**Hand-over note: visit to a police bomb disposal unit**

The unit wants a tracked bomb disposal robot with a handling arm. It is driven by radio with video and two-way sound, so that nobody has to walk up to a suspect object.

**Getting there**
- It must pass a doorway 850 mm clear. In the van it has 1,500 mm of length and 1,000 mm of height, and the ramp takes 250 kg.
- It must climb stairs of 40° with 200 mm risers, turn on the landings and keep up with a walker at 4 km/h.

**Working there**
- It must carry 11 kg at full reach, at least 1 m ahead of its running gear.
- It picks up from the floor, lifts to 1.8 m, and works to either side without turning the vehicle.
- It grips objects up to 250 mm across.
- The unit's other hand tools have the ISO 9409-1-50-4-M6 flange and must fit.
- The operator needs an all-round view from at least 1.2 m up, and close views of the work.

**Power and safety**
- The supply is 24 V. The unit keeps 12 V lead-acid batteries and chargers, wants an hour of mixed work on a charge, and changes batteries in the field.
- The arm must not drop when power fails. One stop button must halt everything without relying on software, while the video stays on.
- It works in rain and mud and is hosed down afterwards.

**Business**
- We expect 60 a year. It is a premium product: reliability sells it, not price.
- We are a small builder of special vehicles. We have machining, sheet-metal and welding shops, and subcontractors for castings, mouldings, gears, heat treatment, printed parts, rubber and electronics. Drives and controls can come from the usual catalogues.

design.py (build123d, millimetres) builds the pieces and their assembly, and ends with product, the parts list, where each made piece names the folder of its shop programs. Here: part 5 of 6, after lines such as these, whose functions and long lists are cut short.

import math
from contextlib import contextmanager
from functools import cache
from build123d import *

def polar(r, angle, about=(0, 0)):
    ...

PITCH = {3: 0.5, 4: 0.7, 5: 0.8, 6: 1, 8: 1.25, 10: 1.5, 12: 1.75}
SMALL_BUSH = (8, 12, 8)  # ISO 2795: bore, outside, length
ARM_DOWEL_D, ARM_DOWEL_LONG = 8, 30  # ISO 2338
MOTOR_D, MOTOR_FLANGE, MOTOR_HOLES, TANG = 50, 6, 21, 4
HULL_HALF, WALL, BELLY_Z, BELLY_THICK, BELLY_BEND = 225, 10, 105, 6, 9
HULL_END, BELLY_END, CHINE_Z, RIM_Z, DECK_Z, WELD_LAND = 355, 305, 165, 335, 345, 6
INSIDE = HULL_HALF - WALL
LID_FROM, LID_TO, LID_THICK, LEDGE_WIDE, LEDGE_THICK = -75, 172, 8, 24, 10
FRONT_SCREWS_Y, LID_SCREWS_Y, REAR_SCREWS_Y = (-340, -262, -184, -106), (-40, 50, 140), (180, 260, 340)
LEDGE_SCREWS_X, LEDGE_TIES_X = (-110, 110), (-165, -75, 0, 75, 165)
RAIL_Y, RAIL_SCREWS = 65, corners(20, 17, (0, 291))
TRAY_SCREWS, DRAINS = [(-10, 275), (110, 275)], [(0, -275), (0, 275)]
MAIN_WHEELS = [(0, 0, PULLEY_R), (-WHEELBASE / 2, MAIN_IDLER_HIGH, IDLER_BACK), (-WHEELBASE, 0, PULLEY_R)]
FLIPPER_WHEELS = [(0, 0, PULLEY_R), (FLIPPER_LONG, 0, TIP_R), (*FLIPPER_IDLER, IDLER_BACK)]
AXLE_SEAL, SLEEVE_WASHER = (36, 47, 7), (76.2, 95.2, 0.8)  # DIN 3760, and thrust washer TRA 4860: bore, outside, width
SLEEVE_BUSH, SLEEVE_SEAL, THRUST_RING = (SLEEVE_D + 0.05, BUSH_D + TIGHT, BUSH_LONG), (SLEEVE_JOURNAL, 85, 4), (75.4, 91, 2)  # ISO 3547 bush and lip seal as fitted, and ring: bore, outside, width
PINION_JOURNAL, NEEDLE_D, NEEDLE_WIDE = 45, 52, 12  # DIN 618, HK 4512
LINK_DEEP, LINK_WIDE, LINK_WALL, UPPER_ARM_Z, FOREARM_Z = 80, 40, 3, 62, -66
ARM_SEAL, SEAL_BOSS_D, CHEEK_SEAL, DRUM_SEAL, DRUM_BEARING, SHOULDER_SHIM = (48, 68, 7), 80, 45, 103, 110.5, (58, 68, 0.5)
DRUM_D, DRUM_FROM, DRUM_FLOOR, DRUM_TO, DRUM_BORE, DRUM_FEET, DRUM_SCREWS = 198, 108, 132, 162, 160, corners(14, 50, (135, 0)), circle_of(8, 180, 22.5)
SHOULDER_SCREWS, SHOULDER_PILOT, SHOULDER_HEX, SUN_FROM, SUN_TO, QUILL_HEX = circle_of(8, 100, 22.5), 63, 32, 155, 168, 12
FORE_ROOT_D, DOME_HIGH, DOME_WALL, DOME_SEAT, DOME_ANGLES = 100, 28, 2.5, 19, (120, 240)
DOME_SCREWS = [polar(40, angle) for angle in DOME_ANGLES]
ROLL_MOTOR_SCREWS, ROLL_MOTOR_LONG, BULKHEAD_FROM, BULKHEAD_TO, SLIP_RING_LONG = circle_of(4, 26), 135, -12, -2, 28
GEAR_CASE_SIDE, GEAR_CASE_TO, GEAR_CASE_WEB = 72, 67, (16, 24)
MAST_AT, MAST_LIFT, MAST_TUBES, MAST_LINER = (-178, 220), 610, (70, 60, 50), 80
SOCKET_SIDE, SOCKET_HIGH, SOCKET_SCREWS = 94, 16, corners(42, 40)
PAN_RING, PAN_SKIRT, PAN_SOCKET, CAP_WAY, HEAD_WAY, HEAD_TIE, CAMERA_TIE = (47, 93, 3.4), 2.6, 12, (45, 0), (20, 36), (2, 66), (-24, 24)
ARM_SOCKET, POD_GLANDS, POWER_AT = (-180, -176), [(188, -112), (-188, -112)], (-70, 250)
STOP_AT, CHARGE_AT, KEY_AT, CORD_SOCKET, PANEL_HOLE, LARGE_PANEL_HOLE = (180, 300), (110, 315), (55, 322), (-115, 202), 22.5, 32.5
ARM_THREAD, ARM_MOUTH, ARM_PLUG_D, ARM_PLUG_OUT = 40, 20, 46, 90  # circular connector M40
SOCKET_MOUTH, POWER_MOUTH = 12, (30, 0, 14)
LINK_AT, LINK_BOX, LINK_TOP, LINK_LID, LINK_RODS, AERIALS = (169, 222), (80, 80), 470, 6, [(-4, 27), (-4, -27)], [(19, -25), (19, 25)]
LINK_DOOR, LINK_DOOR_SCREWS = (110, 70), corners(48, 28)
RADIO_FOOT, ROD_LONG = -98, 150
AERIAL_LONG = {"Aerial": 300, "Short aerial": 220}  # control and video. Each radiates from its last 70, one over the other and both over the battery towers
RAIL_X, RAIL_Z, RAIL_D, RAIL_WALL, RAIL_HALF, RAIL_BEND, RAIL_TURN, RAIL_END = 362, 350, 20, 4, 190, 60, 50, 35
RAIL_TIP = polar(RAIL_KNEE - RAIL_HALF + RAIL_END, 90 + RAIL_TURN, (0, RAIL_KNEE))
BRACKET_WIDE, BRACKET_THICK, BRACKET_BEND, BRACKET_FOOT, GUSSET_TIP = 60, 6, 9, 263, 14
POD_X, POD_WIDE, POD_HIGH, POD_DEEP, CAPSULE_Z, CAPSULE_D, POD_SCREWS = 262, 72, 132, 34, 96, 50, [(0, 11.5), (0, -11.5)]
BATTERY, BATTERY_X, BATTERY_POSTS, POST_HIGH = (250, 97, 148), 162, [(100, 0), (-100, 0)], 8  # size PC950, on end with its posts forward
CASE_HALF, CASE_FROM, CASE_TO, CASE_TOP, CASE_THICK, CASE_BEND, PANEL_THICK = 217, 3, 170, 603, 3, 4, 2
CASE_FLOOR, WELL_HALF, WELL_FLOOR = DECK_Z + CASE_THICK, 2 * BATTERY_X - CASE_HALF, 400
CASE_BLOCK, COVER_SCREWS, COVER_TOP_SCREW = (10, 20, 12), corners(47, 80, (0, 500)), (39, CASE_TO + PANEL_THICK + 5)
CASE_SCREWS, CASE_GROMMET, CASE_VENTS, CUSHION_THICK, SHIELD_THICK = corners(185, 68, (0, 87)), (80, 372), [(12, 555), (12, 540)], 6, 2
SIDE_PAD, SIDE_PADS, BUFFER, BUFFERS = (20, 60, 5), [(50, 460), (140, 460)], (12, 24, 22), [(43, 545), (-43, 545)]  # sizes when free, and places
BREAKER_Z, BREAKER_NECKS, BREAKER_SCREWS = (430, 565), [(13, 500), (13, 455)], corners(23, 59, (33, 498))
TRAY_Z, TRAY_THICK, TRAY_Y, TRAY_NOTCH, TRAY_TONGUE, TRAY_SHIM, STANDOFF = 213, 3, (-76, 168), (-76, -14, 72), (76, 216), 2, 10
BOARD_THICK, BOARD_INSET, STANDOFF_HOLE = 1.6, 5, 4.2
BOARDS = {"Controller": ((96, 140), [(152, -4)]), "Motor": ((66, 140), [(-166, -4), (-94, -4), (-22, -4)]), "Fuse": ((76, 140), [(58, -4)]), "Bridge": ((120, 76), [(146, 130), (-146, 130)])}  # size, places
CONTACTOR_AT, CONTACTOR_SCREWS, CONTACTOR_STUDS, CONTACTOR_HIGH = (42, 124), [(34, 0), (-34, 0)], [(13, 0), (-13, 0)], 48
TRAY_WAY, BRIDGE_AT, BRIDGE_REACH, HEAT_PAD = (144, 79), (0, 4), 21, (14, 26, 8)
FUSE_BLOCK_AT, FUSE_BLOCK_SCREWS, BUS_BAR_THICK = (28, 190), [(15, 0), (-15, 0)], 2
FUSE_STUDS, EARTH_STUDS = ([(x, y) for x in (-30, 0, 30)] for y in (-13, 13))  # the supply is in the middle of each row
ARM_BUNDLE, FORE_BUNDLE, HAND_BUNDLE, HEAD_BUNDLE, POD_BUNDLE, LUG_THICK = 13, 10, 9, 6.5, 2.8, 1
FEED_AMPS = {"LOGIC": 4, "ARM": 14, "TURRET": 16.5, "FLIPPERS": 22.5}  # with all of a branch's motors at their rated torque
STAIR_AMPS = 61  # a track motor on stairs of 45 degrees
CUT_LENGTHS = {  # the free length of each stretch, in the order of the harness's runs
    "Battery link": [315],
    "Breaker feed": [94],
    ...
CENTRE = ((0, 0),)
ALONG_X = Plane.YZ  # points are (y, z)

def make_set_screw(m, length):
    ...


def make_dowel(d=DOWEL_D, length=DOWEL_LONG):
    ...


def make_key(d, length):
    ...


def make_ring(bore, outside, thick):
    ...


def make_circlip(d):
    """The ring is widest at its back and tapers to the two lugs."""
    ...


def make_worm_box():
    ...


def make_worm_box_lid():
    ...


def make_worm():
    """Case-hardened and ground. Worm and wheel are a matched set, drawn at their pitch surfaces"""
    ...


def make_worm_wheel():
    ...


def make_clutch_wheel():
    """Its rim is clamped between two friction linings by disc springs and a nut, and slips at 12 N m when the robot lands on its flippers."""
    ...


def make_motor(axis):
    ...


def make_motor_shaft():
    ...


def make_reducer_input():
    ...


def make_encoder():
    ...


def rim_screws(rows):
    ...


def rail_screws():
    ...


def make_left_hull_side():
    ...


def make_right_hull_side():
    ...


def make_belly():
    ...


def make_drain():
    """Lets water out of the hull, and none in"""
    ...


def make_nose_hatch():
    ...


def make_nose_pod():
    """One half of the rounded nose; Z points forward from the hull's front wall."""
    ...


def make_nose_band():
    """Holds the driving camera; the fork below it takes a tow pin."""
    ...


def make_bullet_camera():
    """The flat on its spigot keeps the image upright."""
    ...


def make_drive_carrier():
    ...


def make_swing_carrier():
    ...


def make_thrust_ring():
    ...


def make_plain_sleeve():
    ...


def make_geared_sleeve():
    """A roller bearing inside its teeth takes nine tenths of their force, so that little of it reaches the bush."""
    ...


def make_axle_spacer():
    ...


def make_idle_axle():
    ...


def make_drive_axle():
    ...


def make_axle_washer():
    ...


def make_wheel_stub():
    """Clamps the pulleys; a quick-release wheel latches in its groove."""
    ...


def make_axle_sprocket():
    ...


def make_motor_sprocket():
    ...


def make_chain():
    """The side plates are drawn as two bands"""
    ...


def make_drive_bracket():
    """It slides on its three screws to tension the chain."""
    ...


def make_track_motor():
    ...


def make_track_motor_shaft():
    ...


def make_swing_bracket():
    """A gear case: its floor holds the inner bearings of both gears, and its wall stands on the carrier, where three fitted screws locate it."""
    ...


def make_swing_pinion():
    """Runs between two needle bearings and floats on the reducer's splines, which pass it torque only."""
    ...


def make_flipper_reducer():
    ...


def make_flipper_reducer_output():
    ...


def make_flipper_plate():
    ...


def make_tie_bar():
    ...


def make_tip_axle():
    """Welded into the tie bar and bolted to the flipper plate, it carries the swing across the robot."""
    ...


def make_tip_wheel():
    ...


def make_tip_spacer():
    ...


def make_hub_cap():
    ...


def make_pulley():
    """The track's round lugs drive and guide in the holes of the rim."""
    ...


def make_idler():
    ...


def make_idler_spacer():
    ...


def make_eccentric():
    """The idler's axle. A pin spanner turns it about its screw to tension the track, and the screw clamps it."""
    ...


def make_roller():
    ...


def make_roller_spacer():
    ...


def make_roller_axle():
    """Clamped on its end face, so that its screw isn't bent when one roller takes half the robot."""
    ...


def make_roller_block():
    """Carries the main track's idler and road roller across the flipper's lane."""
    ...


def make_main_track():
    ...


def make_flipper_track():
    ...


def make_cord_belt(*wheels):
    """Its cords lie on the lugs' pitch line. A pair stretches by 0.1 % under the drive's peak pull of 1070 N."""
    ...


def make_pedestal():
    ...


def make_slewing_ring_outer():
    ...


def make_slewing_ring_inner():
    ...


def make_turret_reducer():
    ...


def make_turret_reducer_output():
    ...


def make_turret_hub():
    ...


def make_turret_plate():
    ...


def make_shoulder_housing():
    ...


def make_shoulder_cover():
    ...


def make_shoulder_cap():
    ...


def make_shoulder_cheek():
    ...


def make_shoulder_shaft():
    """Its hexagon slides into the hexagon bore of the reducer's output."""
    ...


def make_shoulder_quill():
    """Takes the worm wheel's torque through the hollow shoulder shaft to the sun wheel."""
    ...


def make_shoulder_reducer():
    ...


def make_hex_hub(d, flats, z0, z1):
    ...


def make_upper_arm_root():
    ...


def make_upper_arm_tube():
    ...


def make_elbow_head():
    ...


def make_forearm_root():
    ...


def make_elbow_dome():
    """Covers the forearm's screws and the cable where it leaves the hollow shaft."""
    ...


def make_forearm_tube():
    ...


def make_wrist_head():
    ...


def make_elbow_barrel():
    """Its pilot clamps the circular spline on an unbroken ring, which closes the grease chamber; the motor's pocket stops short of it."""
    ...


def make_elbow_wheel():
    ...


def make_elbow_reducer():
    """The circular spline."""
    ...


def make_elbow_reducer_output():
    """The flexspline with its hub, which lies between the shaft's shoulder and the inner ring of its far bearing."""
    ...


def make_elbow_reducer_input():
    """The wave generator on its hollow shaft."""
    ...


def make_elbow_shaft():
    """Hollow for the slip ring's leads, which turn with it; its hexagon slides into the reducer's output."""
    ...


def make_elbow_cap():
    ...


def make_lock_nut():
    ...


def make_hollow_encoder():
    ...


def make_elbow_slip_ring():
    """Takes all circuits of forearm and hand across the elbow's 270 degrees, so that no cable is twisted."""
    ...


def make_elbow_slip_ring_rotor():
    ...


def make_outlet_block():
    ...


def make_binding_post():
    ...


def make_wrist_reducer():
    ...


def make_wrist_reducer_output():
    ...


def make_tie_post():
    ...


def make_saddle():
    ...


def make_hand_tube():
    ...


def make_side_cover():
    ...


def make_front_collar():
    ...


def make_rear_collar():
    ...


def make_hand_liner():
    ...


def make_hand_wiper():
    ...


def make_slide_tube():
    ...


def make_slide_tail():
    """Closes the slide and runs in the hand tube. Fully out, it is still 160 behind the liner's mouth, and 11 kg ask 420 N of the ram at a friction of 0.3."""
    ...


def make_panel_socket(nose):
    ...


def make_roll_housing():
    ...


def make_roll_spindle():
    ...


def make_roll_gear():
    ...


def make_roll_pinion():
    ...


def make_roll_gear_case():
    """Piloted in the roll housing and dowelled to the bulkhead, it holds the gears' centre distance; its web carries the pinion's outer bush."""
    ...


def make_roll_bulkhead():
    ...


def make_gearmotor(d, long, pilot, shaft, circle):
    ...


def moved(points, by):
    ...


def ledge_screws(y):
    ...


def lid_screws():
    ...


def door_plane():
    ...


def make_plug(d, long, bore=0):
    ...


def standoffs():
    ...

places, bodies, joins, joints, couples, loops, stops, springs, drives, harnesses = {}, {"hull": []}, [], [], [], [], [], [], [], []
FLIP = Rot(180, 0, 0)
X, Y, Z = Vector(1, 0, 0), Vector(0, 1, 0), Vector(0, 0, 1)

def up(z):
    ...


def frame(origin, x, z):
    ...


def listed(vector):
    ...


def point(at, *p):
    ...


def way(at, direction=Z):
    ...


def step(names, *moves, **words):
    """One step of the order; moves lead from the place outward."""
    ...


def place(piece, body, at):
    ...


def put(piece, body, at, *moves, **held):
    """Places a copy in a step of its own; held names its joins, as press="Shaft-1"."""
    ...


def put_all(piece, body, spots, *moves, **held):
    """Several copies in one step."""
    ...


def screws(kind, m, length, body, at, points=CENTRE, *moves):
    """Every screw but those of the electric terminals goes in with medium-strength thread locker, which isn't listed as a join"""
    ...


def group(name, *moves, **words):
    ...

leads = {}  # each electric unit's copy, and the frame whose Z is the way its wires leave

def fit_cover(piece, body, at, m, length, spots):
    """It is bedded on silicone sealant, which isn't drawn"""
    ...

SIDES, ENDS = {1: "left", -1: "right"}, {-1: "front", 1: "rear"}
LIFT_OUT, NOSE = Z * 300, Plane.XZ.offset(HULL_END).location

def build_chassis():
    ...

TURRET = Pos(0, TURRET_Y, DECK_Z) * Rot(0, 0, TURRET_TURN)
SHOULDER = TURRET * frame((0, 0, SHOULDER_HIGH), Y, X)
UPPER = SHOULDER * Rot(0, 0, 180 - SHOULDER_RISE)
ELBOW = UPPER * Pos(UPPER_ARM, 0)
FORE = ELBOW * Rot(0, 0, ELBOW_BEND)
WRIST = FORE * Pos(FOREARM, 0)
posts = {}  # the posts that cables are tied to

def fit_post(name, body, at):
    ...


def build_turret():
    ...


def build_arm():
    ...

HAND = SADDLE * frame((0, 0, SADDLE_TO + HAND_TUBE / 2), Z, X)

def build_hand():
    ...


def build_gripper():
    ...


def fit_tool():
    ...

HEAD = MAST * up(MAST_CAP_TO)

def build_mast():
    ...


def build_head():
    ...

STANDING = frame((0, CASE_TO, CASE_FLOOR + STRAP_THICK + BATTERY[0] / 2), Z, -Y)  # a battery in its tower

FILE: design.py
def build_tray():
    floor = TRAY_Z + TRAY_THICK
    with group("board tray", LIFT_OUT):
        tray = put("Board tray", "hull", Pos())
        put_all("Standoff", "hull", [Pos(*spot, TRAY_Z) for spot in standoffs()], Z * -15, press=tray)
        put_all("Heat pad", "hull", [Pos(*middle, floor) * Pos(*BRIDGE_AT) * Pos(side * BRIDGE_REACH, 0) for middle in BOARDS["Bridge"][1] for side in SIDES], Z * 80, glue=tray)
        put("Tray grommet", "hull", Pos(*TRAY_WAY, floor), Z * 20, snap=tray)
        step([place(f"{kind} board", "hull", Pos(*middle, TRAY_Z + STANDOFF)) for kind, (_, middles) in BOARDS.items() for middle in middles], Z * 60)
        screws("Cap", 3, 8, "hull", up(TRAY_Z + STANDOFF + BOARD_THICK), standoffs(), Z * 40)
        put("Contactor", "hull", Pos(*CONTACTOR_AT, floor), Z * 60)
        screws("Cap", 5, 14, "hull", Pos(*CONTACTOR_AT, floor + 4), CONTACTOR_SCREWS, Z * 50)
        put_all("Nut M5", "hull", [Pos(*spot, TRAY_Z) * FLIP for spot in moved(CONTACTOR_SCREWS, CONTACTOR_AT)], Z * -20)
        leads["contactor"] = "Contactor-1", frame((CONTACTOR_AT[0] + 27, CONTACTOR_AT[1], floor + 28), Y, X)
        put("Fuse block", "hull", Pos(*FUSE_BLOCK_AT, floor), Z * 60)
        screws("Cap", 5, 60, "hull", Pos(*FUSE_BLOCK_AT, floor + CONTACTOR_HIGH - 6), FUSE_BLOCK_SCREWS)
        put_all("Nut M5", "hull", [Pos(*spot, TRAY_Z) * FLIP for spot in moved(FUSE_BLOCK_SCREWS, FUSE_BLOCK_AT)], Z * -30)
        put("Bus bar", "hull", up(floor + CONTACTOR_HIGH), Z * 30)
        screws("Cap", 6, 10, "hull", Pos(*FUSE_BLOCK_AT, floor + CONTACTOR_HIGH + BUS_BAR_THICK), FUSE_STUDS[1:2])
    for side in SIDES:
        wall, spots = frame((side * INSIDE, 0, 0), Y, X * -side), [(y, -side * z) for y, z in TRAY_SCREWS]
        put_all("Tray shim", "hull", [wall * Pos(*spot) for spot in spots], LIFT_OUT)  # peeled to fill what welding has left of the gap
        screws("Cap", 5, 14, "hull", wall * up(TRAY_SHIM + TRAY_THICK), spots, LIFT_OUT)
    (switched, live), fused, earths = moved(CONTACTOR_STUDS, CONTACTOR_AT), moved(FUSE_STUDS[::2], FUSE_BLOCK_AT), moved(EARTH_STUDS, FUSE_BLOCK_AT)
    for stack, spots in ((LUG_THICK, fused + earths[:2]), (2 * LUG_THICK, [live, earths[2]]), (BUS_BAR_THICK + LUG_THICK, [switched])):
        screws("Cap", 6, 10, "hull", up(TRAY_Z + TRAY_THICK + CONTACTOR_HIGH + stack), spots, LIFT_OUT)


def build_decks():
    """Decks, pedestal, mast socket and link box are bedded on silicone sealant, which isn't drawn"""
    fittings = {"front": [("Arm socket", ARM_SOCKET, 18), *[("Pod gland", spot, 20) for spot in POD_GLANDS]], "rear": [("Stop button", STOP_AT, 40), ("Charge socket", CHARGE_AT, 30), ("Key switch", KEY_AT, 35), ("Power socket", POWER_AT, 18), ("Cord socket", CORD_SOCKET, 18)]}
    for name, edge, rows in (("front", LID_FROM, FRONT_SCREWS_Y), ("rear", LID_TO, REAR_SCREWS_Y)):
        with group(name + " deck", Z * 350):
            deck = put(name.title() + " deck", "hull", Pos())
            put("Ledge", "hull", Pos(0, edge, RIM_Z), Z * -30)
            screws("Button", 5, 20, "hull", up(DECK_Z), ledge_screws(edge + math.copysign(LEDGE_WIDE / 4, edge)))
            for x in LEDGE_TIES_X[:-1] if name == "front" else filter(None, LEDGE_TIES_X[1:]):
                fit_post(f"{name} {x}", "hull", Pos(x, edge, RIM_Z - LEDGE_THICK) * FLIP)
            for piece, spot, deep in fittings[name]:
                leads[piece.lower()] = put(piece, "hull", Pos(*spot, DECK_Z), Z * 60), Pos(*spot, DECK_Z - deep) * FLIP
                put({ARM_SOCKET: "Arm socket nut", POWER_AT: "Large panel nut"}.get(spot, "Panel nut"), "hull", Pos(*spot, RIM_Z - 5), Z * -40)
            if name == "front":
                build_turret()
            else:
                put("Deck grommet", "hull", Pos(*LINK_AT, DECK_Z), Z * 30, snap=deck)
        screws("Button", 5, 20, "hull", up(DECK_Z), [spot for spot in rim_screws(rows) if spot not in moved(SOCKET_SCREWS, MAST_AT)], LIFT_OUT)


def build_fittings():
    lid = Pos(*LINK_AT, LINK_TOP)
    put_all("Tie rod", "hull", [Pos(*spot, RIM_Z + ROD_LONG) for spot in moved(LINK_RODS, LINK_AT)], LIFT_OUT)
    with group("link box", Z * 500):
        put("Link box", "hull", Pos(*LINK_AT))
        fit_cover("Link box door", "hull", Pos(*LINK_AT) * door_plane().location, 3, 5, LINK_DOOR_SCREWS)
    with group("radio", Z * 400):
        put("Link box lid", "hull", lid)
        leads["radio"] = put("Radio", "hull", lid, Z * -30), lid * Pos(8, 0, RADIO_FOOT) * FLIP
        for piece, spot in zip(AERIAL_LONG, AERIALS):
            put(piece, "hull", lid * Pos(*spot, LINK_LID), Z * 20)
    put_all("Nut M6", "hull", [lid * Pos(*spot, LINK_LID) for spot in LINK_RODS], LIFT_OUT)
    for side, capsule in ((1, "Microphone"), (-1, "Speaker")):
        turn, under = Rot(0, 0, 90 - 90 * side), RAIL_Z - RAIL_D / 2
        pod = frame((side * POD_X, -RAIL_Y, under), X, -Y)
        with group(f"{SIDES[side]} rail", Z * 60, X * side * 200):
            rail = put("Rail", "hull", turn * Pos(RAIL_X, 0, RAIL_Z))
            for at in (turn * Pos(0, RAIL_Y), turn * Pos(0, -RAIL_Y)):  # TIG, along both sides of the tube and of the gusset
                bracket = put("Rail bracket", "hull", at, Z * -30, weld=rail)
                put("Rail gusset", "hull", at * Plane.XZ.location, Z * -80, weld=bracket)
            for end in (Pos(), FLIP):
                tip = turn * Pos(RAIL_X, 0, RAIL_Z) * end * frame(RAIL_TIP, Z, polar(1, 90 + RAIL_TURN))
                put("Rail plug", "hull", tip, way(tip) * 20, press=rail)
            case = put("Side pod", "hull", pod, Z * 30)
            screws("Button", 5, 16, "hull", Pos(side * POD_X, -RAIL_Y, under - BRACKET_THICK) * FLIP, POD_SCREWS, Z * -60)
            leads[capsule.lower()] = put(capsule, "hull", pod * Pos(0, CAPSULE_Z), Y * 200, glue=case), pod * Pos(0, CAPSULE_Z, -POD_DEEP / 2) * FLIP
            if side < 0:
                put("Tether whip", "hull", Pos(-POD_X - 28, -RAIL_Y, under + POD_HIGH), Z * 20)
        screws("Cap", 6, 16, "hull", turn * frame((HULL_HALF + BRACKET_THICK, 0, 0), Y, X), rail_screws())


def fit_covers():
    dome_at = FORE * up(FOREARM_Z) * FLIP
    put("Elbow dome", "forearm", dome_at, way(dome_at) * 40)
    screws("Cap", 4, 25, "forearm", dome_at * up(DOME_SEAT), DOME_SCREWS)
    put("Lid gasket", "hull", Pos(), Z * 145, X * 600)
    put_all("Stop ring", "hull", [Pos(*spot, RIM_Z) for spot in lid_screws()], Z * 20)
    put("Deck lid", "hull", Pos(), Z * 145, X * 600)
    screws("Button", 5, 20, "hull", up(DECK_Z), lid_screws())


def build_battery_box():
    rear, towers = Plane.XZ.offset(-CASE_TO - PANEL_THICK).location, [Pos(side * BATTERY_X, 0) for side in (-1, 1)]
    front = Plane.XZ.offset(-CASE_FROM).location
    with group("battery box", Z * 30, Y * -5, Z * 570):
        tray = put("Battery tray", "hull", Pos())  # TIG, stitched along the corners on the side away from the batteries
        walls = [put("Battery wall", "hull", Pos(x, 0) * ALONG_X.location, Z * 30, weld=tray) for x in (-WELL_HALF - CASE_THICK, WELL_HALF)]
        tunnel = put("Battery tunnel", "hull", Pos(), Z * 220, weld=tray)
        panel = put("Battery rear panel", "hull", rear, Y * 30, weld=tray)
        for tower, wall in zip(towers, walls):
            joins.extend([[wall, tunnel, "weld"], [wall, panel, "weld"]])
            for x, z in COVER_SCREWS:
                put("Battery block", "hull", tower * front * Pos(x, z) * FLIP, Y * -30, weld=tray if x * tower.position.X > 0 else wall)
            put("Battery block", "hull", tower * frame((*COVER_TOP_SCREW, CASE_TOP), Y, -Z), Y * 30, weld=panel)
        put("Panel grommet", "hull", rear * Pos(*CASE_GROMMET) * FLIP, Y * 20, snap=panel)
        breaker = [place("Main breaker", "hull", Pos()), place("Breaker knob", "hull", front * Pos(-CASE_HALF - 24, BREAKER_Z[1] - 20))]
        step(breaker, X * -30)
        screws("Cap", 3, 20, "hull", frame((-CASE_HALF - 17, 0, 0), Y, -X), [(y, -z) for y, z in BREAKER_SCREWS])
        for name, spot in zip(("line", "load"), BREAKER_NECKS):
            leads["breaker " + name] = breaker[0], frame((5 - CASE_HALF, *spot), Y, X)
    screws("Sunk", 4, 10, "hull", up(CASE_FLOOR), CASE_SCREWS, LIFT_OUT)
    for tower, wall, name in zip(towers, walls, ("right", "left")):
        for side in SIDES:
            spots = [tower * frame((side * (CASE_HALF - CASE_THICK - BATTERY_X), y, z), Y, X * -side) for y, z in SIDE_PADS]
            put_all("Battery pad", "hull", spots, X * side * -10, LIFT_OUT, glue=tray if side * tower.position.X > 0 else wall)
        with group(name + " battery", LIFT_OUT):
            put("Battery strap", "hull", tower * STANDING, Y * 100, tie=put("Battery", "hull", tower * STANDING))
    for tower in towers:
        screws("Cap", 6, 10, "hull", tower * STANDING * up(BATTERY[2] + POST_HIGH + LUG_THICK), BATTERY_POSTS)
    for tower, name in zip(towers, ("right", "left")):
        with group(name + " battery cover", Z * 6, Y * -20, LIFT_OUT):
            cover = put("Battery cover", "hull", tower)
            put_all("Battery cushion", "hull", [tower * Pos(0, CASE_TO - BATTERY[2] / 2, CASE_TOP + 1 - CUSHION_THICK) * Rot(0, 0, turn) for turn in (0, 180)], Z * -20, glue=cover)
            put_all("Battery buffer", "hull", [tower * frame((x, CASE_FROM, z), -Z, X) for x, z in BUFFERS], Y * 20, glue=cover)
            put("Terminal shield", "hull", tower * front * up(-SHIELD_THICK), Y * 20, glue=cover)
        screws("Button", 4, 8, "hull", tower * front * up(PANEL_THICK), COVER_SCREWS)
        screws("Button", 4, 8, "hull", tower * up(CASE_TOP + PANEL_THICK), [COVER_TOP_SCREW])


# ---------------------------------------------------------------- Wiring
# Rails:  BATT   two 12 V 34 Ah batteries, 125 A breaker, 25 mm2 silicone (132 A), SB175; through 5 A to the controller and through 10 A from the charge socket
#         STOP   the controller's BATT through the stop button, 2.1 A: the contactor's coil; through the key switch the forearm's outlets and their relays;
#                through 2 A, as RUN in the bus cables, both track brakes and the bridges' gate drivers
#         +24V   BATT through the contactor; 70 A slow and 10 mm2 silicone (75 A) to each bridge board, which opens and brakes above 32 V,
#                20, 20 and 30 A to the motor boards. Stairs take 2 x 61 + 4 = 126 A; every motor at its rated torque at once, 109 A
#                resettable fuses on the boards guard the thin wires to brakes, lamp, outlets, cameras and joint encoders; each bridge limits its motor's current
#         12 V   six converters on the controller: 2 A for the bus (encoders, the other boards' logic), 2 A for the radio, and 0.5 A for each camera
# Drives: bridge board 1 and 2   right and left track motor (26 A rated, 61 A on stairs, 82 A peak), each with its brake and encoder
#         motor board 1          elbow; through the elbow slip ring wrist pitch and wrist roll, each of the three with brake and encoder; grip (through the roll slip ring)
#         motor board 2          turret and shoulder with their brakes, extension, mast lift; turret and shoulder encoders
#         motor board 3          front and rear flippers with their brakes and encoders; pan and tilt (through the pan slip ring)
#         controller             radio, four cameras, lamp, pan and tilt potentiometers, speaker, microphone, stop button, contactor; the forearm's two outlets, each through a relay and a transistor
BUS = [("+12V", "red"), ("CANH", "yellow"), ("CANL", "green"), ("GND", "black"), ("RUN", "orange")]
CONTROLLER, FUSES = "Controller board-1", "Fuse board-1"
WIRED_AFTER = "Cap screw M6x16-16"  # the last step before the deck lid goes on
LUGS_AFTER = "Cap screw M5x14-6"  # the tray's last screws: the heavy leads go on before the decks cover their studs
ARM_CIRCUITS = {  # board and socket; first pin in the arm plug, the elbow slip ring and the slide's socket; channel; wire and amps
    "roll": ((1, 4), 1, "C", "AWG24", 2.1), "grip": ((1, 5), 3, "D", "AWG24", 1.6), "hand brakes": ((1, 11), 5, "BRAKE2", "AWG26", 0.35), "hand bus": ((1, 7), 7, "B"),
    "wrist": ((1, 3), 11, "B", "AWG22", 3.1), "extension": ((2, 4), 13, "C", "AWG24", 1.8), "tool 1": ((CONTROLLER, 11), 15, "TOOL1", "AWG26", 0.75),
    "tool 2": ((CONTROLLER, 11), 17, "TOOL2", "AWG26", 0.75), "arm video": ((CONTROLLER, 6), 19, 2), "aim video": ((CONTROLLER, 6), 22, 3),
    "elbow": ((1, 2), 25, "A", "AWG18", 6.3), "elbow brake": ((1, 10), 27, "BRAKE", "AWG22", 0.35), "elbow bus": ((1, 6), 29, "A"),
    "shoulder": ((2, 3), 33, "B", "AWG18", 7.8), "shoulder brake": ((2, 10), 35, "BRAKE", "AWG22", 0.35), "shoulder bus": ((2, 7), 37, "B")}


def lead(name, by="lead"):
    copy, at = leads[name]
    words = {"lead": {"pitch": 0.5}, "solder": {"pitch": 0.8 if "ring" in name else 5}}.get(by, {"fitted_in_place": True, "keyed": "numbered sleeve"})
    return {"on": copy, "by": by, "at": point(at), "out": listed(way(at)), "row": listed(way(at, X)), **words}


def on_motor(name, side, d, back):
    """Self-fusing tape round a joint's motor and the cable, which lies at the angle side about it, a little ahead of its rear end."""
    copy, at = leads[name + " motor"]
    return {"by": "tape", "on": copy, "at": point(at, *polar((MOTOR_D + d) / 2 + 0.3, side), -back), "along": listed(way(at))}


def socket(board, number, **words):
    return {"board": f"Motor board-{board}" if isinstance(board, int) else board, "ref": f"J{number}", "keyed": "numbered sleeve", **words}


def ring_lug(copy, at, out, stud=Z):
    return {"on": copy, "by": "ring M6", "at": list(at), "out": listed(out.normalized()), "row": listed(stud)}


def tied(post, along, d):
    copy, at = posts[post]
    return {"tie": copy, "at": listed((at * up(10)).position + way(at).cross(along).normalized() * (3.2 + d / 2)), "along": listed(along.normalized())}


def fork(at, along):
    return {"at": list(at), "along": listed(along)}


def pair(nets, a, b, size, amps, pins=(1, 2), far=(1, 2), colours=("red", "black")):
    return [[net, f"{a}.{i}", f"{b}.{j}", f"{size} silicone {colour}", amps] for net, i, j, colour in zip(nets, pins, far, colours)]


def motor_pair(channel, a, b, size, amps, **words):
    return pair([f"{channel}_OUT1", f"{channel}_OUT2"], a, b, size, amps, colours=("brown", "blue"), **words)


def switched_pair(net, a, b, size, amps, **words):
    return pair([net + "_24V", net], a, b, size, amps, colours=("orange", "violet"), **words)


def screened(a, b, cores, first=1, far=1):
    return {"kind": f"{len(cores)}x0.08 screened robot cable", "d": round(2.4 + 0.2 * len(cores), 1), "from": a, "to": b,
            "cores": [[net, str(first + k), str(far + k), colour, 0.15] for k, (net, colour) in enumerate(cores)]}


def video(a, b, channel, first=1, far=1):
    return screened(a, b, [(f"CAM{channel}_12V", "red"), ("GND", "black"), (f"VIDEO{channel}", "white")], first, far)


def encoder_cable(a, b, channel, first=1, far=1):
    return screened(a, b, [(f"ENC{channel}_12V", "red"), *BUS[1:4]], first, far)


def heavy(net, mm2, amps, a="a.1", b="b.1"):
    return [net, a, b, f"{mm2} mm2 silicone " + {"GND": "black", "A_OUT1": "brown", "A_OUT2": "blue"}.get(net, "red"), amps]


def stud(board, number, out):
    """Its lug is angled up by 45 degrees."""
    return {"board": board, "ref": f"J{number}", "by": "ring M5", "out": listed((out + Z).normalized()), "row": listed(Z)}


def harness(name, ends, runs, wires=(), cables=(), holds=None, cover="braid", after=WIRED_AFTER):
    """Each run lists its ends, holds and leading points; the cut lengths go in behind each end or hold but the last."""
    lengths, holds = iter(CUT_LENGTHS.get(name, [])), {key: hold for key, hold in (holds or {}).items() if any(key in run for run in runs)}
    runs = [[item for stop in run[:-1] for item in ([stop, next(lengths, 0)] if isinstance(stop, str) else [list(stop)])] + [run[-1]] for run in runs]
    harnesses.append({"name": name, "after": after, "ends": ends, "holds": holds, "runs": [{"via": run, "cover": cover} if cover else run for run in runs], "wires": list(wires), "cables": list(cables)})


def link(name, a, b, points, wires=(), cables=(), cover="twisted", **words):
    harness(name, {"a": a, "b": b}, [["a", *points, "b"]], wires, cables, cover=cover if len(wires) > 1 else None, **words)


def wire_power():
    (plus, right), (minus, left) = ([point(Pos(side * BATTERY_X, 0) * STANDING, *spot, BATTERY[2] + POST_HIGH) for spot in BATTERY_POSTS] for side in (-1, 1))
    top, main, rest = TRAY_Z + TRAY_THICK + CONTACTOR_HIGH, (25, 2 * STAIR_AMPS + FEED_AMPS["LOGIC"]), (16, sum(FEED_AMPS.values()))
    (switched, live), fused, earths = moved(CONTACTOR_STUDS, CONTACTOR_AT), moved(FUSE_STUDS, FUSE_BLOCK_AT), moved(EARTH_STUDS, FUSE_BLOCK_AT)
    (x, z), y = CASE_GROMMET, BREAKER_NECKS[0][0]
    link("Battery link", ring_lug("Battery-1", right, X - Z / 4, -Y), ring_lug("Battery-2", left, -X - Z / 4, -Y), [(0, y, 356)], [heavy("MIDDLE", *main)], after="@left battery")
    link("Breaker feed", ring_lug("Battery-1", plus, -Z, -Y), lead("breaker line"), [], [heavy("PLUS", *main)], after="@left battery")
    harness("Battery", {"plus": lead("breaker load"), "minus": ring_lug("Battery-2", minus, -Z, -Y),
                        "plug": {"on": "Power socket-1", "by": "SB175", "at": point(Pos(*POWER_AT, DECK_Z), *POWER_MOUTH), "out": listed(X), "row": listed(Y), "fitted_in_place": True}},
            [["plus", (-165, y, 440), (-140, y, 398), (-100, y, 385), (30, 30, 380), "y"], ["minus", (158, y, 440), (142, y, 395), (104, 16, 385), "y"], ["y", (x, CASE_TO, z), (x - 2, 215, 368), (55, 246, 362), "plug"]],
            [heavy("BATT", *main, "plus.1", "plug.1"), heavy("GND", *main, "minus.1", "plug.2")], holds={"y": fork((x, 100, z), Y)}, cover="sleeve", after="@left battery")
    harness("Supply", {"in": lead("power socket") | {"pitch": 10}, "live": ring_lug("Contactor-1", (*live, top), Y / 2 - X), "ground": ring_lug("Fuse block-1", (*earths[1], top), Y - X * 0.7)},
            [["in", "y"], ["y", (-5, 215, 298), (-12, 165, 295), "live"], ["y", "ground"]],
            [heavy("BATT", *main, "in.1", "live.1"), heavy("GND", *main, "in.2", "ground.1")], holds={"y": fork((-35, 246, 282), X - Y / 4)}, cover=None, after=LUGS_AFTER)
    link("Live feed", ring_lug("Contactor-1", (*live, top), -Y), stud(FUSES, 1, Y), [], [heavy("BATT", 10, 11)], after=LUGS_AFTER)
    link("Switched feed", ring_lug("Bus bar-1", (*switched, top + BUS_BAR_THICK), -Y), stud(FUSES, 2, Y), [], [heavy("+24V", *rest)], after=LUGS_AFTER)
    link("Return", ring_lug("Fuse block-1", (*earths[2], top), X - Y / 2), stud(FUSES, 3, Y), [(84, 170, 292), (80, 110, 275)], [heavy("GND", *rest)], after=LUGS_AFTER)
    for name, number, side in (("Right", 1, 1), ("Left", 2, -1)):
        board, (u, v), k = f"Bridge board-{number}", BOARDS["Bridge"][1][number - 1], 1 + side
        for title, net, spot, ref, over in (("feed", "+24V", fused[k], 1, [(u - side * 36, v + 20, 262)]), ("return", "GND", earths[k], 2, [(u - side * 46, v + 42, 296), (u - side * 38, v - 4, 268)])):
            link(f"{name} {title}", ring_lug("Fuse block-1", (*spot, top), X * side), stud(board, ref, X * -side), [(-60, spot[1] - 22, 288)] * (side < 0) + over, [heavy(net, 10, STAIR_AMPS)], after=LUGS_AFTER)
    link("Charge", socket(FUSES, 4), lead("charge socket"), [(85, 70, 300), "post", (100, 280, 290)], pair(["CHARGE", "GND"], "a", "b", "AWG18", 8, (2, 1)), holds={"post": tied("rear 75", Y, 4.6)})
    for number, net, board, size, points in ((5, "LOGIC", CONTROLLER, "AWG20", [(94, 24, 275)]), (6, "ARM", 1, "AWG12", [(30, 8, 298), (-130, 52, 298)]),
                                             (7, "TURRET", 2, "AWG12", [(35, -12, 288), (-65, 42, 288)]), (8, "FLIPPERS", 3, "AWG12", [(50, -32, 280), (0, 34, 280)])):
        link(f"{net.title()} feed", socket(FUSES, number), socket(board, 1), points, pair([net + ">+24V", "GND"], "a", "b", size, FEED_AMPS[net], (2, 1), (2, 1)))
    harness("Stop circuit", {"board": socket(CONTROLLER, 4), "button": lead("stop button"), "coil": lead("contactor")},
            [["board", "y"], ["y", "post", (180, 260, 280), "button"], ["y", (95, 125, 265), "coil"]],
            pair(["+24V", "STOP"], "board", "button", "AWG22", 2.1) + pair(["STOP", "COIL"], "board", "coil", "AWG22", 0.3, (3, 4)), holds={"y": fork((126, 85, 280), Y), "post": tied("rear 165", Y, 3.3)}, cover="twisted")
    link("Key switch", socket(CONTROLLER, 10), lead("key switch"), [(130, 80, 312), "post", (60, 280, 275)],
         pair(["STOP", "KEYED_24V", "STOP", "RELAY_24V"], "a", "b", "AWG22", 0.75, range(1, 5), range(1, 5), ("red", "orange", "red", "violet")), holds={"post": tied("rear 75", -Y, 4)})


def wire_hull():
    nets, colours = zip(*BUS)
    for k, (a, b, points) in enumerate((((CONTROLLER, 2), (3, 9), [(100, -72, 262), (20, -72, 262)]), ((3, 8), (2, 9), [(-58, -66, 258)]), ((2, 8), (1, 9), [(-130, -66, 258)]),
                                        ((1, 8), ("Bridge board-2", 4), [(-195, -30, 265), (-150, 78, 262)]), ((CONTROLLER, 3), ("Bridge board-1", 4), [(176, 78, 258)])), 1):
        link(f"Bus {k}", socket(*a), socket(*b), points, pair(nets, "a", "b", "AWG24", 0.55, range(1, 6), range(1, 6), colours))
    for name, number, points in (("right", 1, []), ("left", 2, [(-144, -88, 250), (-135, -30, 300)])):
        board, (x, y) = f"Bridge board-{number}", BOARDS["Bridge"][1][number - 1]
        harness(f"{name.title()} track", {"motor": lead(name + " track motor"), "one": stud(board, 5, X), "two": stud(board, 6, -X), "signal": socket(board, 3)},
                [["motor", *points, "y"], ["y", (x - 8, y, 262), "one"], ["y", (x + 8, y, 262), "two"], ["y", "signal"]],
                [heavy("A_OUT1", 10, STAIR_AMPS, "one.1", "motor.1"), heavy("A_OUT2", 10, STAIR_AMPS, "two.1", "motor.2")]
                + pair(["BRAKE_24V", "BRAKE", "+12V", "ENC_A", "ENC_B", "GND"], "signal", "motor", "AWG24", 0.5, range(1, 7), range(3, 9), ("orange", "violet", "red", "yellow", "green", "black")),
                holds={"y": fork((x, 105, 298), Y)}, after="@board tray")
    for name, board, channel, size, amps, post, to_motor, to_encoder in (
            ("front flippers", 3, "A", "AWG16", 10.4, tied("front 75", -Y, 3.2), [(40, -45, 305), X / 2 - Y], [(0, -30, 300), "post", (80, -110, 250), "tie", (95, -247, 165)]),
            ("rear flippers", 3, "B", "AWG16", 10.4, None, [(-42, 30, 275), Y], [(-30, 0, 300), (-80, 85, 262), "tie", (-89, 245, 165)]),
            ("turret", 2, "A", "AWG20", 4.2, tied("front -75", -Y, 3.2), [(-110, 0, 310), "post", (-155, -130, 270), (-185, -200, 270)], [(-95, -40, 290), "post", (-110, -140, 260), (-118, -180, 245), "tie", (-25, -245, 235)])):
        k = "AB".index(channel)
        if name == "turret":
            harness("Turret motor", {"a": socket(board, 2), "brake": socket(board, 11), "b": lead("turret motor")}, [["a", *to_motor, "b"], ["brake", (-120, -35, 305), "post"]],
                    motor_pair(channel, "a", "b", size, amps) + switched_pair("BRAKE2", "brake", "b", "AWG24", 0.35, pins=(1, 3), far=(3, 4)), holds={"post": tied("front -165", -Y, 4.2)}, cover="twisted")
        else:
            harness(f"{name.capitalize()} motor", {"a": socket(board, 2 + k), "brake": socket(board, 10 + k), "b": lead(name + " motor")}, [["a", "y"], ["brake", "y"], ["y", "b"]],
                    motor_pair(channel, "a", "b", size, amps) + switched_pair(("BRAKE", "BRAKE2")[k], "brake", "b", "AWG24", 0.35, pins=(1, 3), far=(3, 4)), holds={"y": fork(*to_motor)}, cover="twisted")
        link(f"{name.capitalize()} encoder", socket(board, 6 + k), lead(name + " encoder"), to_encoder, cables=[encoder_cable("a", "b", channel)], holds={"post": post, "tie": on_motor(name, 270, 3.2, 75 if name == "turret" else 60)})
    link("Mast motor", socket(2, 5), lead("mast motor"), [(-85, 20, 285), (-115, 150, 290)], motor_pair("D", "a", "b", "AWG22", 1.8))
    link("Driving camera", socket(CONTROLLER, 7), lead("drive camera"), [(150, -110, 295), (100, -290, 295), (20, -300, 290)], cables=[video("a", "b", 4)])
    link("Radio", socket(CONTROLLER, 8), lead("radio"), [(175, 80, 305), "post", (*LINK_AT, RIM_Z)], holds={"post": tied("rear 165", -Y, 3.8)},
         cables=[screened("a", "b", list(zip(("RADIO_12V", "GND", "TX", "RX", "VIDEO", "SOUND_OUT", "SOUND_IN"), ("red", "black", "yellow", "green", "white", "blue", "brown"))))])
    (x, y), _ = POD_GLANDS
    glands = {SIDES[side]: {"by": f"Pod gland-{k}", "at": [side * x, y, DECK_Z + 12], "along": listed(Z)} for k, side in enumerate(SIDES, 1)}
    outside = lambda side: [SIDES[side], (side * 200, -60, 410), (side * 235, 45 - RAIL_Y, 436)]
    harness("Sound", {"board": socket(CONTROLLER, 9, fitted_in_place=True), "speaker": lead("speaker", "solder"), "microphone": lead("microphone", "solder")},
            [["board", "y"], ["y", (100, -105, 312), "post", (-150, -105, 300), *outside(-1), "speaker"], ["y", *outside(1), "microphone"]],
            pair(["SPEAKER", "GND"], "board", "speaker", "AWG26", 0.4) + pair(["MIC", "GND"], "board", "microphone", "AWG26", 0.01, (4, 5)),
            holds={"y": fork((178, -85, 290), -Y), "post": tied("front 0", X, POD_BUNDLE), **glands}, cover="sleeve")

def wire_head():
    nets = ["CAM1_12V", "GND", "VIDEO1", "ZOOM", "LAMP_24V", "LAMP", "POTS", "PAN", "TILT", "GND"]
    colours = ["red", "black", "white", "yellow", "orange", "violet", "pink", "green", "grey", "black"]
    camera = list(zip(nets, colours))[:4]
    ways = lambda a, b, pins, far: [[nets[i - 1], f"{a}.{i}", f"{b}.{j}", "AWG26 silicone " + colours[i - 1], 0.8 if i in (5, 6) else 0.3] for j, i in enumerate(pins, far)]
    harness("Mast", {"signals": socket(CONTROLLER, 5), "pan": socket(3, 4), "tilt": socket(3, 5), "deck": lead("cord socket")},
            [["signals", (110, 55, 312), (10, 70, 312), "y"], ["pan", (-36, 20, 295), "y"], ["tilt", (-12, 20, 295), "y"], ["y", "ledge", (-92, 202, 306), "deck"]],
            ways("signals", "deck", range(5, 11), 5) + motor_pair("C", "pan", "deck", "AWG26", 0.45, far=(11, 12)) + motor_pair("D", "tilt", "deck", "AWG26", 0.45, far=(13, 14)), [screened("signals", "deck", camera)],
            holds={"y": fork((-35, 100, 305), Y), "ledge": tied("rear -75", Y, HEAD_BUNDLE)})
    # The bought coiled cord takes these 14 ways, pin for pin, from the deck's socket to the pan slip ring
    harness("Head", {"ring": lead("pan ring rotor", "solder"), "pan": lead("pan motor"), "tilt": lead("tilt motor"), "zoom": lead("zoom camera", "M5 4"), "lamp": lead("lamp")},
            [["ring", "y"], ["y", "pan"], ["y", "tilt"], ["y", point(HEAD, 10, 52, 62), "frame", point(HEAD, -50, 150, 70), "camera", "zoom"], ["camera", "lamp"]],
            motor_pair("C", "ring", "pan", "AWG26", 0.45, pins=(11, 12)) + motor_pair("D", "ring", "tilt", "AWG26", 0.45, pins=(13, 14))
            + ways("ring", "pan", (7, 8, 10), 3) + ways("ring", "tilt", (7, 9, 10), 3) + ways("ring", "zoom", (1, 2, 3, 4), 1) + ways("ring", "lamp", (5, 6), 1),
            holds={"y": fork(point(HEAD, *HEAD_WAY, 42), Z), "frame": tied("head", Y, 4), "camera": tied("camera", -X, 4)}, after="Head motor-2")


def arm_circuits(*stretches):
    """Wires and cables for stretches (circuit, from, to). An end is its name where it has the arm's pin numbers, or (name, first pin) where it has its own."""
    wires, cables = [], []
    for name, *ends in stretches:
        _, first, channel, *wire = ARM_CIRCUITS[name]
        (a, i), (b, j) = [(end, first) if isinstance(end, str) else end for end in ends]
        if wire:
            gap = 2 if a == name and "brake" in name else 1  # a brake's socket has an empty middle pin
            wires += (motor_pair if len(channel) == 1 else switched_pair)(channel, a, b, *wire, pins=(i, i + gap), far=(j, j + 1))
        else:
            cables.append((video if "video" in name else encoder_cable)(a, b, channel, i, j))
    return wires, cables


def wire_arm():
    """Five harnesses, which part at the deck, the elbow, the slide and the roll slip ring."""
    plugs = {name: "cameras" if "video" in name else "tools" if "tool" in name else name for name in ARM_CIRCUITS}
    ends = {plug: socket(*ARM_CIRCUITS[name][0]) for name, plug in plugs.items()}
    runs = [[plug, "z" if end["board"] == CONTROLLER else "y"] for plug, end in ends.items()] + [["z", (-90, -55, 295), "y"], ["y", (-168, -150, 280), "deck"]]
    harness("Arm socket", ends | {"deck": lead("arm socket")}, runs, *arm_circuits(*[(name, (plug, {"aim video": 4, "tool 2": 3}.get(name, 1)), "deck") for name, plug in plugs.items()]),
            {"y": fork((-130, -100, 285), -Y), "z": fork((100, -58, 295), -X)})
    across, back, beyond = way(TURRET, X), way(TURRET, Y), list(ARM_CIRCUITS)[:10]
    holds = {post: tied(post, along, d) for post, along, d in (
        ("turret 1", across, ARM_BUNDLE), ("turret 2", back, 5.2), ("cheek", Z, ARM_BUNDLE), ("upper 1", way(UPPER, X), ARM_BUNDLE), ("upper 2", way(UPPER, X), FORE_BUNDLE),
        ("fore 1", way(FORE, X), FORE_BUNDLE), ("fore 2", way(FORE, X), HAND_BUNDLE), ("hand 1", way(HAND), HAND_BUNDLE), ("hand 2", way(HAND, -Y), 3))}
    holds["wrist tie"] = on_motor("wrist pitch", 270, 3.8, 43)
    holds["roll tie"] = {"tie": "Roll motor-1", "at": point(HAND, -6, -6, -95), "along": listed(way(HAND))}
    ends = {"deck": {"on": "Arm socket-1", "drawn": "Arm plug-1", "by": "M40 43", "amps": 13, "mm2": 1.5, "at": [*ARM_SOCKET, DECK_Z + ARM_MOUTH + ARM_PLUG_OUT], "out": listed(Z)},
            "shoulder motor": lead("shoulder motor", "M12 power 4") | {"after": "Deck lid-1"}, "elbow motor": lead("elbow motor", "M12 power 4"),
            "shoulder encoder": lead("shoulder encoder", "M5 4"), "elbow encoder": lead("elbow encoder", "M5 4"), "ring": lead("elbow ring")}
    runs = [["deck", point(TURRET, -160, -30, 195), point(TURRET, -130, -30, 110), "turret 1", point(TURRET, -20, 35, 78), point(TURRET, 12, 58, 102), "cheek",
             point(SHOULDER, 45, 75, 32), point(SHOULDER, -25, 115, 34), point(UPPER, 150, -15, 45), "upper 1", point(UPPER, 290, -45, 52), point(UPPER, 330, -55, 85), point(UPPER, 375, -40, 112), "upper 2",
             point(ELBOW, -75, 10, 180), point(ELBOW, -35, 0, 225), "ring"],
            ["turret 1", "turret 2", "shoulder motor"], ["turret 1", "shoulder encoder"], ["upper 1", "elbow motor"], ["upper 2", point(ELBOW, -62, 62, 130), point(ELBOW, -20, 72, 139), "elbow encoder"]]
    own = [stretch for name in ("shoulder", "elbow") for stretch in ((name, "deck", (name + " motor", 1)), (name + " brake", "deck", (name + " motor", 3)), (name + " bus", "deck", (name + " encoder", 1)))]
    harness("Arm", ends, runs, *arm_circuits(*own, *[(name, "deck", "ring") for name in beyond]), holds)
    ends = {"ring": lead("elbow ring rotor"), "outlet": lead("outlet", "solder"), "wrist motor": lead("wrist pitch motor", "M12 4"), "wrist encoder": lead("wrist pitch encoder", "M5 4"),
            "slide": lead("slide", "M17 12"), **{name: lead(name, "M8 3") for name in ("ram", "arm camera", "aim camera")}}
    runs = [["ring", point(ELBOW, 0, 0, -40), point(FORE, 35, 0, -78), "fore 1", point(FORE, 205, -45, -72), "fore 2", point(FORE, 340, -130, -20), "hand 1"],
            ["fore 1", "wrist motor"], ["fore 1", "wrist tie", point(WRIST, -40, -62, -138), "wrist encoder"], ["fore 1", "outlet"],
            ["hand 1", point(HAND, -24, 130, -35), point(HAND, 5, 175, -85), "ram"], ["hand 1", "arm camera"], ["hand 1", point(HAND, 20, 100, -25), point(HAND, 65, 70, -45), "hand 2", point(HAND, 45, -70, -25), "aim camera"],
            ["hand 1", point(HAND, 0, 66, -30), point(HAND, 3, 66, -120), point(HAND, 3, 72, -270), point(HAND, 6, 42, -320), "slide"]]
    harness("Forearm", ends, runs, *arm_circuits(
        ("wrist", "ring", ("wrist motor", 1)), ("hand brakes", "ring", ("wrist motor", 3)), ("hand bus", "ring", ("wrist encoder", 1)), ("extension", "ring", ("ram", 1)),
        ("tool 1", "ring", ("outlet", 1)), ("tool 2", "ring", ("outlet", 3)), ("arm video", "ring", ("arm camera", 1)), ("aim video", "ring", ("aim camera", 1)), *[(name, "ring", "slide") for name in beyond[:4]]), holds)
    harness("Slide", {"socket": lead("slide inside", "solder") | {"pitch": 1.5}, "motor": lead("roll motor"), "ring": lead("slip ring")},
            [["socket", point(HAND, 18, 22, -150), point(HAND, -15, 22, -140), "roll tie", "ring"], ["roll tie", point(HAND, 16, -15, -75), point(HAND, 20, -20, -150), point(HAND, 0, -20, -172), "motor"]],
            *arm_circuits(("roll", "socket", ("motor", 1)), ("hand brakes", "socket", ("motor", 3)), ("hand bus", "socket", ("motor", 5)), ("grip", "socket", ("ring", 1))), holds, after="@slide")
    slack = [point(HAND, *polar(10, 90 * k), GEAR_CASE_WEB[1] + 10 + 2.4 * k) for k in range(10)]  # long enough to solder the motor outside; it coils up in the spindle
    link("Gripper", lead("slip ring rotor"), lead("grip motor", "solder") | {"after": "Grip motor-1"}, slack, motor_pair("D", "a", "b", "AWG24", 1.6), after="@slide")


def build_robot():
    build_chassis()
    build_tray()
    build_mast()
    build_decks()
    build_head()
    build_arm()
    build_hand()
    build_gripper()
    build_fittings()
    fit_covers()
    build_battery_box()
    fit_tool()
    wire_power()
    wire_hull()
    wire_head()
    wire_arm()


# ---------------------------------------------------------------- Parts list
ALU, SHEET, STEEL, STAINLESS, BRONZE = "aluminium 6061-T6", "aluminium 5052-H32", "alloy steel 42CrMo4", "stainless steel 303", "phosphor bronze"
ANODISED, GREY_ANODISED, BLACKENED, NICKEL = "anodised aluminium", "#8f9496 anodised aluminium", "blackened steel", "nickel"
HULL_GREY, LIGHT_GREY, RAIL_WHITE, MOTOR_BLUE, TRACK_GREY = "#9aa3a1 paint", "#c4c6c8 paint", "#e6e4dc paint", "#9fb2ba paint", "#55595c rubber"


def made(folder, material, finish, **words):
    return {"folder": folder, "material": material, "finish": finish, **words}


def bought(name, finish, grams, threads=None, **words):
    return {"bought": name, "finish": finish, "grams": grams, **({"threads": threads} if threads else {}), **words}


def tapped(m, points, mouth, floor, on=Plane.XY, pitch=None, outside=False):
    return [{"male": outside, "d": m, "pitch": pitch or PITCH[m], "from": point(on.location, u, v, mouth), "to": point(on.location, u, v, floor)} for u, v in points]


def male(m, root, tip, points=CENTRE, pitch=None):
    return tapped(m, points, root, tip, pitch=pitch, outside=True)


if __name__ == "__main__":
    build_robot()
    assembly = Compound(children=[
        *[at * make_worm_box() for at in places["Worm box"]],  # Worm box
        *[at * make_worm_box_lid() for at in places["Worm box lid"]],  # Worm box lid
        *[at * make_worm() for at in places["Worm"]],  # Worm
        *[at * make_worm_wheel() for at in places["Worm wheel"]],  # Worm wheel
        *[at * make_worm() for at in places["Flipper worm"]],  # Flipper worm
        *[at * make_clutch_wheel() for at in places["Clutch wheel"]],  # Clutch wheel
        *[at * make_set_screw(6, 8) for at in places["Grease plug"]],  # Grease plug
        *[at * make_motor("Flipper") for at in places["Flipper motor"]],  # Flipper motor
        *[at * make_motor_shaft() for at in places["Flipper motor shaft"]],  # Flipper motor shaft
        *[at * make_motor("Turret") for at in places["Turret motor"]],  # Turret motor
        *[at * make_motor_shaft() for at in places["Turret motor shaft"]],  # Turret motor shaft
        *[at * make_motor("Shoulder") for at in places["Shoulder motor"]],  # Shoulder motor
        *[at * make_motor_shaft() for at in places["Shoulder motor shaft"]],  # Shoulder motor shaft
        *[at * make_motor("Elbow") for at in places["Elbow motor"]],  # Elbow motor
        *[at * make_motor_shaft() for at in places["Elbow motor shaft"]],  # Elbow motor shaft
        *[at * make_motor("Wrist") for at in places["Wrist motor"]],  # Wrist motor
        *[at * make_motor_shaft() for at in places["Wrist motor shaft"]],  # Wrist motor shaft
        *[at * make_encoder() for at in places["Encoder"]],  # Encoder
        *[at * make_ring(0, 6, 3) for at in places["Encoder magnet"]],  # Encoder magnet
        *[at * make_belly() for at in places["Belly"]],  # Belly
        *[at * make_drain() for at in places["Drain"]],  # Drain
        *[at * make_left_hull_side() for at in places["Left hull side"]],  # Left hull side
        *[at * make_right_hull_side() for at in places["Right hull side"]],  # Right hull side
        *[at * make_nose_pod() for at in places["Nose pod"]],  # Nose pod
        *[at * make_nose_hatch() for at in places["Nose hatch"]],  # Nose hatch
        *[at * make_nose_band() for at in places["Nose band"]],  # Nose band
        *[at * make_bullet_camera() for at in places["Bullet camera"]],  # Bullet camera
        *[at * make_plug(16, BELLY_THICK, 12) for at in places["Cable bush"]],  # Cable bush
        *[at * make_drive_carrier() for at in places["Drive carrier"]],  # Drive carrier
        *[at * make_swing_carrier() for at in places["Swing carrier"]],  # Swing carrier
        *[at * make_ring(*SLEEVE_BUSH) for at in places["Sleeve bush"]],  # Sleeve bush
        *[at * make_ring(*SLEEVE_SEAL) for at in places["Sleeve seal"]],  # Sleeve seal
        *[at * make_thrust_ring() for at in places["Thrust ring"]],  # Thrust ring
        *[at * make_plain_sleeve() for at in places["Plain sleeve"]],  # Plain sleeve
        *[at * make_geared_sleeve() for at in places["Geared sleeve"]],  # Geared sleeve
        *[at * make_ring(*SLEEVE_WASHER) for at in places["Sleeve washer"]],  # Sleeve washer
        *[at * make_idle_axle() for at in places["Idle axle"]],  # Idle axle
        *[at * make_drive_axle() for at in places["Drive axle"]],  # Drive axle
        *[at * make_axle_spacer() for at in places["Axle spacer"]],  # Axle spacer
        *[at * make_ring(*AXLE_SEAL) for at in places["Axle seal"]],  # Axle seal
        *[at * make_axle_washer() for at in places["Axle washer"]],  # Axle washer
        *[at * make_wheel_stub() for at in places["Wheel stub"]],  # Wheel stub
        *[at * make_axle_sprocket() for at in places["Axle sprocket"]],  # Axle sprocket
        *[at * make_motor_sprocket() for at in places["Motor sprocket"]],  # Motor sprocket
        *[at * make_chain() for at in places["Chain"]],  # Chain
        *[at * make_drive_bracket() for at in places["Drive bracket"]],  # Drive bracket
        *[at * make_track_motor() for at in places["Track motor"]],  # Track motor
        *[at * make_track_motor_shaft() for at in places["Track motor shaft"]],  # Track motor shaft
        *[at * make_swing_bracket() for at in places["Swing bracket"]],  # Swing bracket
        *[at * make_swing_pinion() for at in places["Swing pinion"]],  # Swing pinion
        *[at * make_ring(PINION_JOURNAL + 0.04, NEEDLE_D, NEEDLE_WIDE) for at in places["Needle bearing"]],  # Needle bearing
        *[at * make_flipper_reducer() for at in places["Flipper reducer"]],  # Flipper reducer
        *[at * make_flipper_reducer_output() for at in places["Flipper reducer output"]],  # Flipper reducer output
        *[at * make_reducer_input() for at in places["Flipper reducer input"]],  # Flipper reducer input
        *[at * make_flipper_plate() for at in places["Flipper plate"]],  # Flipper plate
        *[at * make_tie_bar() for at in places["Tie bar"]],  # Tie bar
        *[at * make_tip_axle() for at in places["Tip axle"]],  # Tip axle
        *[at * make_tip_wheel() for at in places["Tip wheel"]],  # Tip wheel
        *[at * make_tip_spacer() for at in places["Tip spacer"]],  # Tip spacer
        *[at * make_hub_cap() for at in places["Hub cap"]],  # Hub cap
        *[at * make_pulley() for at in places["Pulley"]],  # Pulley
        *[at * make_idler() for at in places["Idler"]],  # Idler
        *[at * make_idler_spacer() for at in places["Idler spacer"]],  # Idler spacer
        *[at * make_eccentric() for at in places["Eccentric"]],  # Eccentric
        *[at * make_roller() for at in places["Roller"]],  # Roller
        *[at * make_roller_spacer() for at in places["Roller spacer"]],  # Roller spacer
        *[at * make_roller_axle() for at in places["Roller axle"]],  # Roller axle
        *[at * make_dowel() for at in places["Dowel"]],  # Dowel
        *[at * make_dowel(ARM_DOWEL_D, ARM_DOWEL_LONG) for at in places["Arm dowel"]],  # Arm dowel
        *[at * make_roller_block() for at in places["Roller block"]],  # Roller block
        *[at * make_main_track() for at in places["Main track"]],  # Main track
        *[at * make_cord_belt(*MAIN_WHEELS) for at in places["Main track cords"]],  # Main track cords
        *[at * make_flipper_track() for at in places["Flipper track"]],  # Flipper track
        *[at * make_cord_belt(*FLIPPER_WHEELS) for at in places["Flipper track cords"]],  # Flipper track cords
        *[at * make_key(25, 28) for at in places["Key 8x7x28"]],  # Key 8x7x28
        *[at * make_key(30, 100) for at in places["Key 8x7x100"]],  # Key 8x7x100
        *[at * make_pedestal() for at in places["Pedestal"]],  # Pedestal
        *[at * make_slewing_ring_outer() for at in places["Slewing ring outer"]],  # Slewing ring outer
        *[at * make_slewing_ring_inner() for at in places["Slewing ring inner"]],  # Slewing ring inner
        *[at * make_turret_reducer() for at in places["Turret reducer"]],  # Turret reducer
        *[at * make_turret_reducer_output() for at in places["Turret reducer output"]],  # Turret reducer output
        *[at * make_reducer_input() for at in places["Turret reducer input"]],  # Turret reducer input
        *[at * make_turret_hub() for at in places["Turret hub"]],  # Turret hub
        *[at * make_turret_plate() for at in places["Turret plate"]],  # Turret plate
        *[at * make_shoulder_housing() for at in places["Shoulder housing"]],  # Shoulder housing
        *[at * make_shoulder_cover() for at in places["Shoulder cover"]],  # Shoulder cover
        *[at * make_shoulder_cap() for at in places["Shoulder cap"]],  # Shoulder cap
        *[at * make_shoulder_cheek() for at in places["Shoulder cheek"]],  # Shoulder cheek
        *[at * make_ring(*SHOULDER_SHIM) for at in places["Shoulder shim"]],  # Shoulder shim
        *[at * make_shoulder_shaft() for at in places["Shoulder shaft"]],  # Shoulder shaft
        *[at * make_shoulder_quill() for at in places["Shoulder quill"]],  # Shoulder quill
        *[at * make_key(12, 16) for at in places["Key 4x4x16"]],  # Key 4x4x16
        *[at * make_shoulder_reducer() for at in places["Shoulder reducer"]],  # Shoulder reducer
        *[at * make_hex_hub(90, SHOULDER_HEX, DRUM_FLOOR + 1, SUN_FROM - 1) for at in places["Shoulder reducer output"]],  # Shoulder reducer output
        *[at * make_hex_hub(30, QUILL_HEX, SUN_FROM, SUN_TO) for at in places["Shoulder reducer input"]],  # Shoulder reducer input
        *[at * make_upper_arm_root() for at in places["Upper arm root"]],  # Upper arm root
        *[at * make_upper_arm_tube() for at in places["Upper arm tube"]],  # Upper arm tube
        *[at * make_elbow_head() for at in places["Elbow head"]],  # Elbow head
        *[at * make_elbow_barrel() for at in places["Elbow barrel"]],  # Elbow barrel
        *[at * make_elbow_wheel() for at in places["Elbow wheel"]],  # Elbow wheel
        *[at * make_worm() for at in places["Elbow worm"]],  # Elbow worm
        *[at * make_elbow_reducer() for at in places["Elbow reducer"]],  # Elbow reducer
        *[at * make_elbow_reducer_output() for at in places["Elbow reducer output"]],  # Elbow reducer output
        *[at * make_elbow_reducer_input() for at in places["Elbow reducer input"]],  # Elbow reducer input
        *[at * make_elbow_shaft() for at in places["Elbow shaft"]],  # Elbow shaft
        *[at * make_elbow_cap() for at in places["Elbow cap"]],  # Elbow cap
        *[at * make_ring(*ARM_SEAL) for at in places["Arm seal"]],  # Arm seal
        *[at * make_lock_nut() for at in places["Lock nut"]],  # Lock nut
        *[at * make_ring(14, 19, 3) for at in places["Ring magnet"]],  # Ring magnet
        *[at * make_hollow_encoder() for at in places["Hollow encoder"]],  # Hollow encoder
        *[at * make_elbow_slip_ring() for at in places["Elbow slip ring"]],  # Elbow slip ring
        *[at * make_elbow_slip_ring_rotor() for at in places["Elbow slip ring rotor"]],  # Elbow slip ring rotor
        *[at * make_forearm_root() for at in places["Forearm root"]],  # Forearm root
        *[at * make_forearm_tube() for at in places["Forearm tube"]],  # Forearm tube
        *[at * make_outlet_block() for at in places["Outlet block"]],  # Outlet block
        *[at * make_binding_post() for at in places["Red binding post"]],  # Red binding post
        *[at * make_binding_post() for at in places["Black binding post"]],  # Black binding post
        *[at * make_elbow_dome() for at in places["Elbow dome"]],  # Elbow dome
        *[at * make_wrist_head() for at in places["Wrist head"]],  # Wrist head
        *[at * make_wrist_reducer() for at in places["Wrist reducer"]],  # Wrist reducer
        *[at * make_wrist_reducer_output() for at in places["Wrist reducer output"]],  # Wrist reducer output
        *[at * make_reducer_input() for at in places["Wrist reducer input"]],  # Wrist reducer input
        *[at * make_worm() for at in places["Wrist worm"]],  # Wrist worm
        *[at * make_worm_wheel() for at in places["Wrist wheel"]],  # Wrist wheel
        *[at * make_tie_post() for at in places["Tie post"]],  # Tie post
        *[at * make_saddle() for at in places["Saddle"]],  # Saddle
        *[at * make_hand_tube() for at in places["Hand tube"]],  # Hand tube
        *[at * make_side_cover() for at in places["Side cover"]],  # Side cover
        *[at * make_front_collar() for at in places["Front collar"]],  # Front collar
        *[at * make_rear_collar() for at in places["Rear collar"]],  # Rear collar
        *[at * make_hand_liner() for at in places["Hand liner"]],  # Hand liner
        *[at * make_hand_wiper() for at in places["Hand wiper"]],  # Hand wiper
        *[at * make_slide_tube() for at in places["Slide tube"]],  # Slide tube
        *[at * make_slide_tail() for at in places["Slide tail"]],  # Slide tail
        *[at * make_panel_socket(17) for at in places["Slide socket"]],  # Slide socket
        *[at * make_roll_housing() for at in places["Roll housing"]],  # Roll housing
        *[at * make_roll_spindle() for at in places["Roll spindle"]],  # Roll spindle
        *[at * make_circlip(45) for at in places["Circlip 45"]],  # Circlip 45
        *[at * make_key(22, 12) for at in places["Key 6x6x12"]],  # Key 6x6x12
        *[at * make_key(8, 12) for at in places["Key 2x2x12"]],  # Key 2x2x12
        *[at * make_roll_gear() for at in places["Roll gear"]],  # Roll gear
        *[at * make_roll_pinion() for at in places["Roll pinion"]],  # Roll pinion
        *[at * make_roll_gear_case() for at in places["Roll gear case"]],  # Roll gear case
        *[at * make_ring(*SMALL_BUSH) for at in places["Small bush"]],  # Small bush
        *[at * make_roll_bulkhead() for at in places["Roll bulkhead"]],  # Roll bulkhead
        *[at * make_gearmotor(32, ROLL_MOTOR_LONG, 16, 8, 26) for at in places["Roll motor"]],  # Roll motor
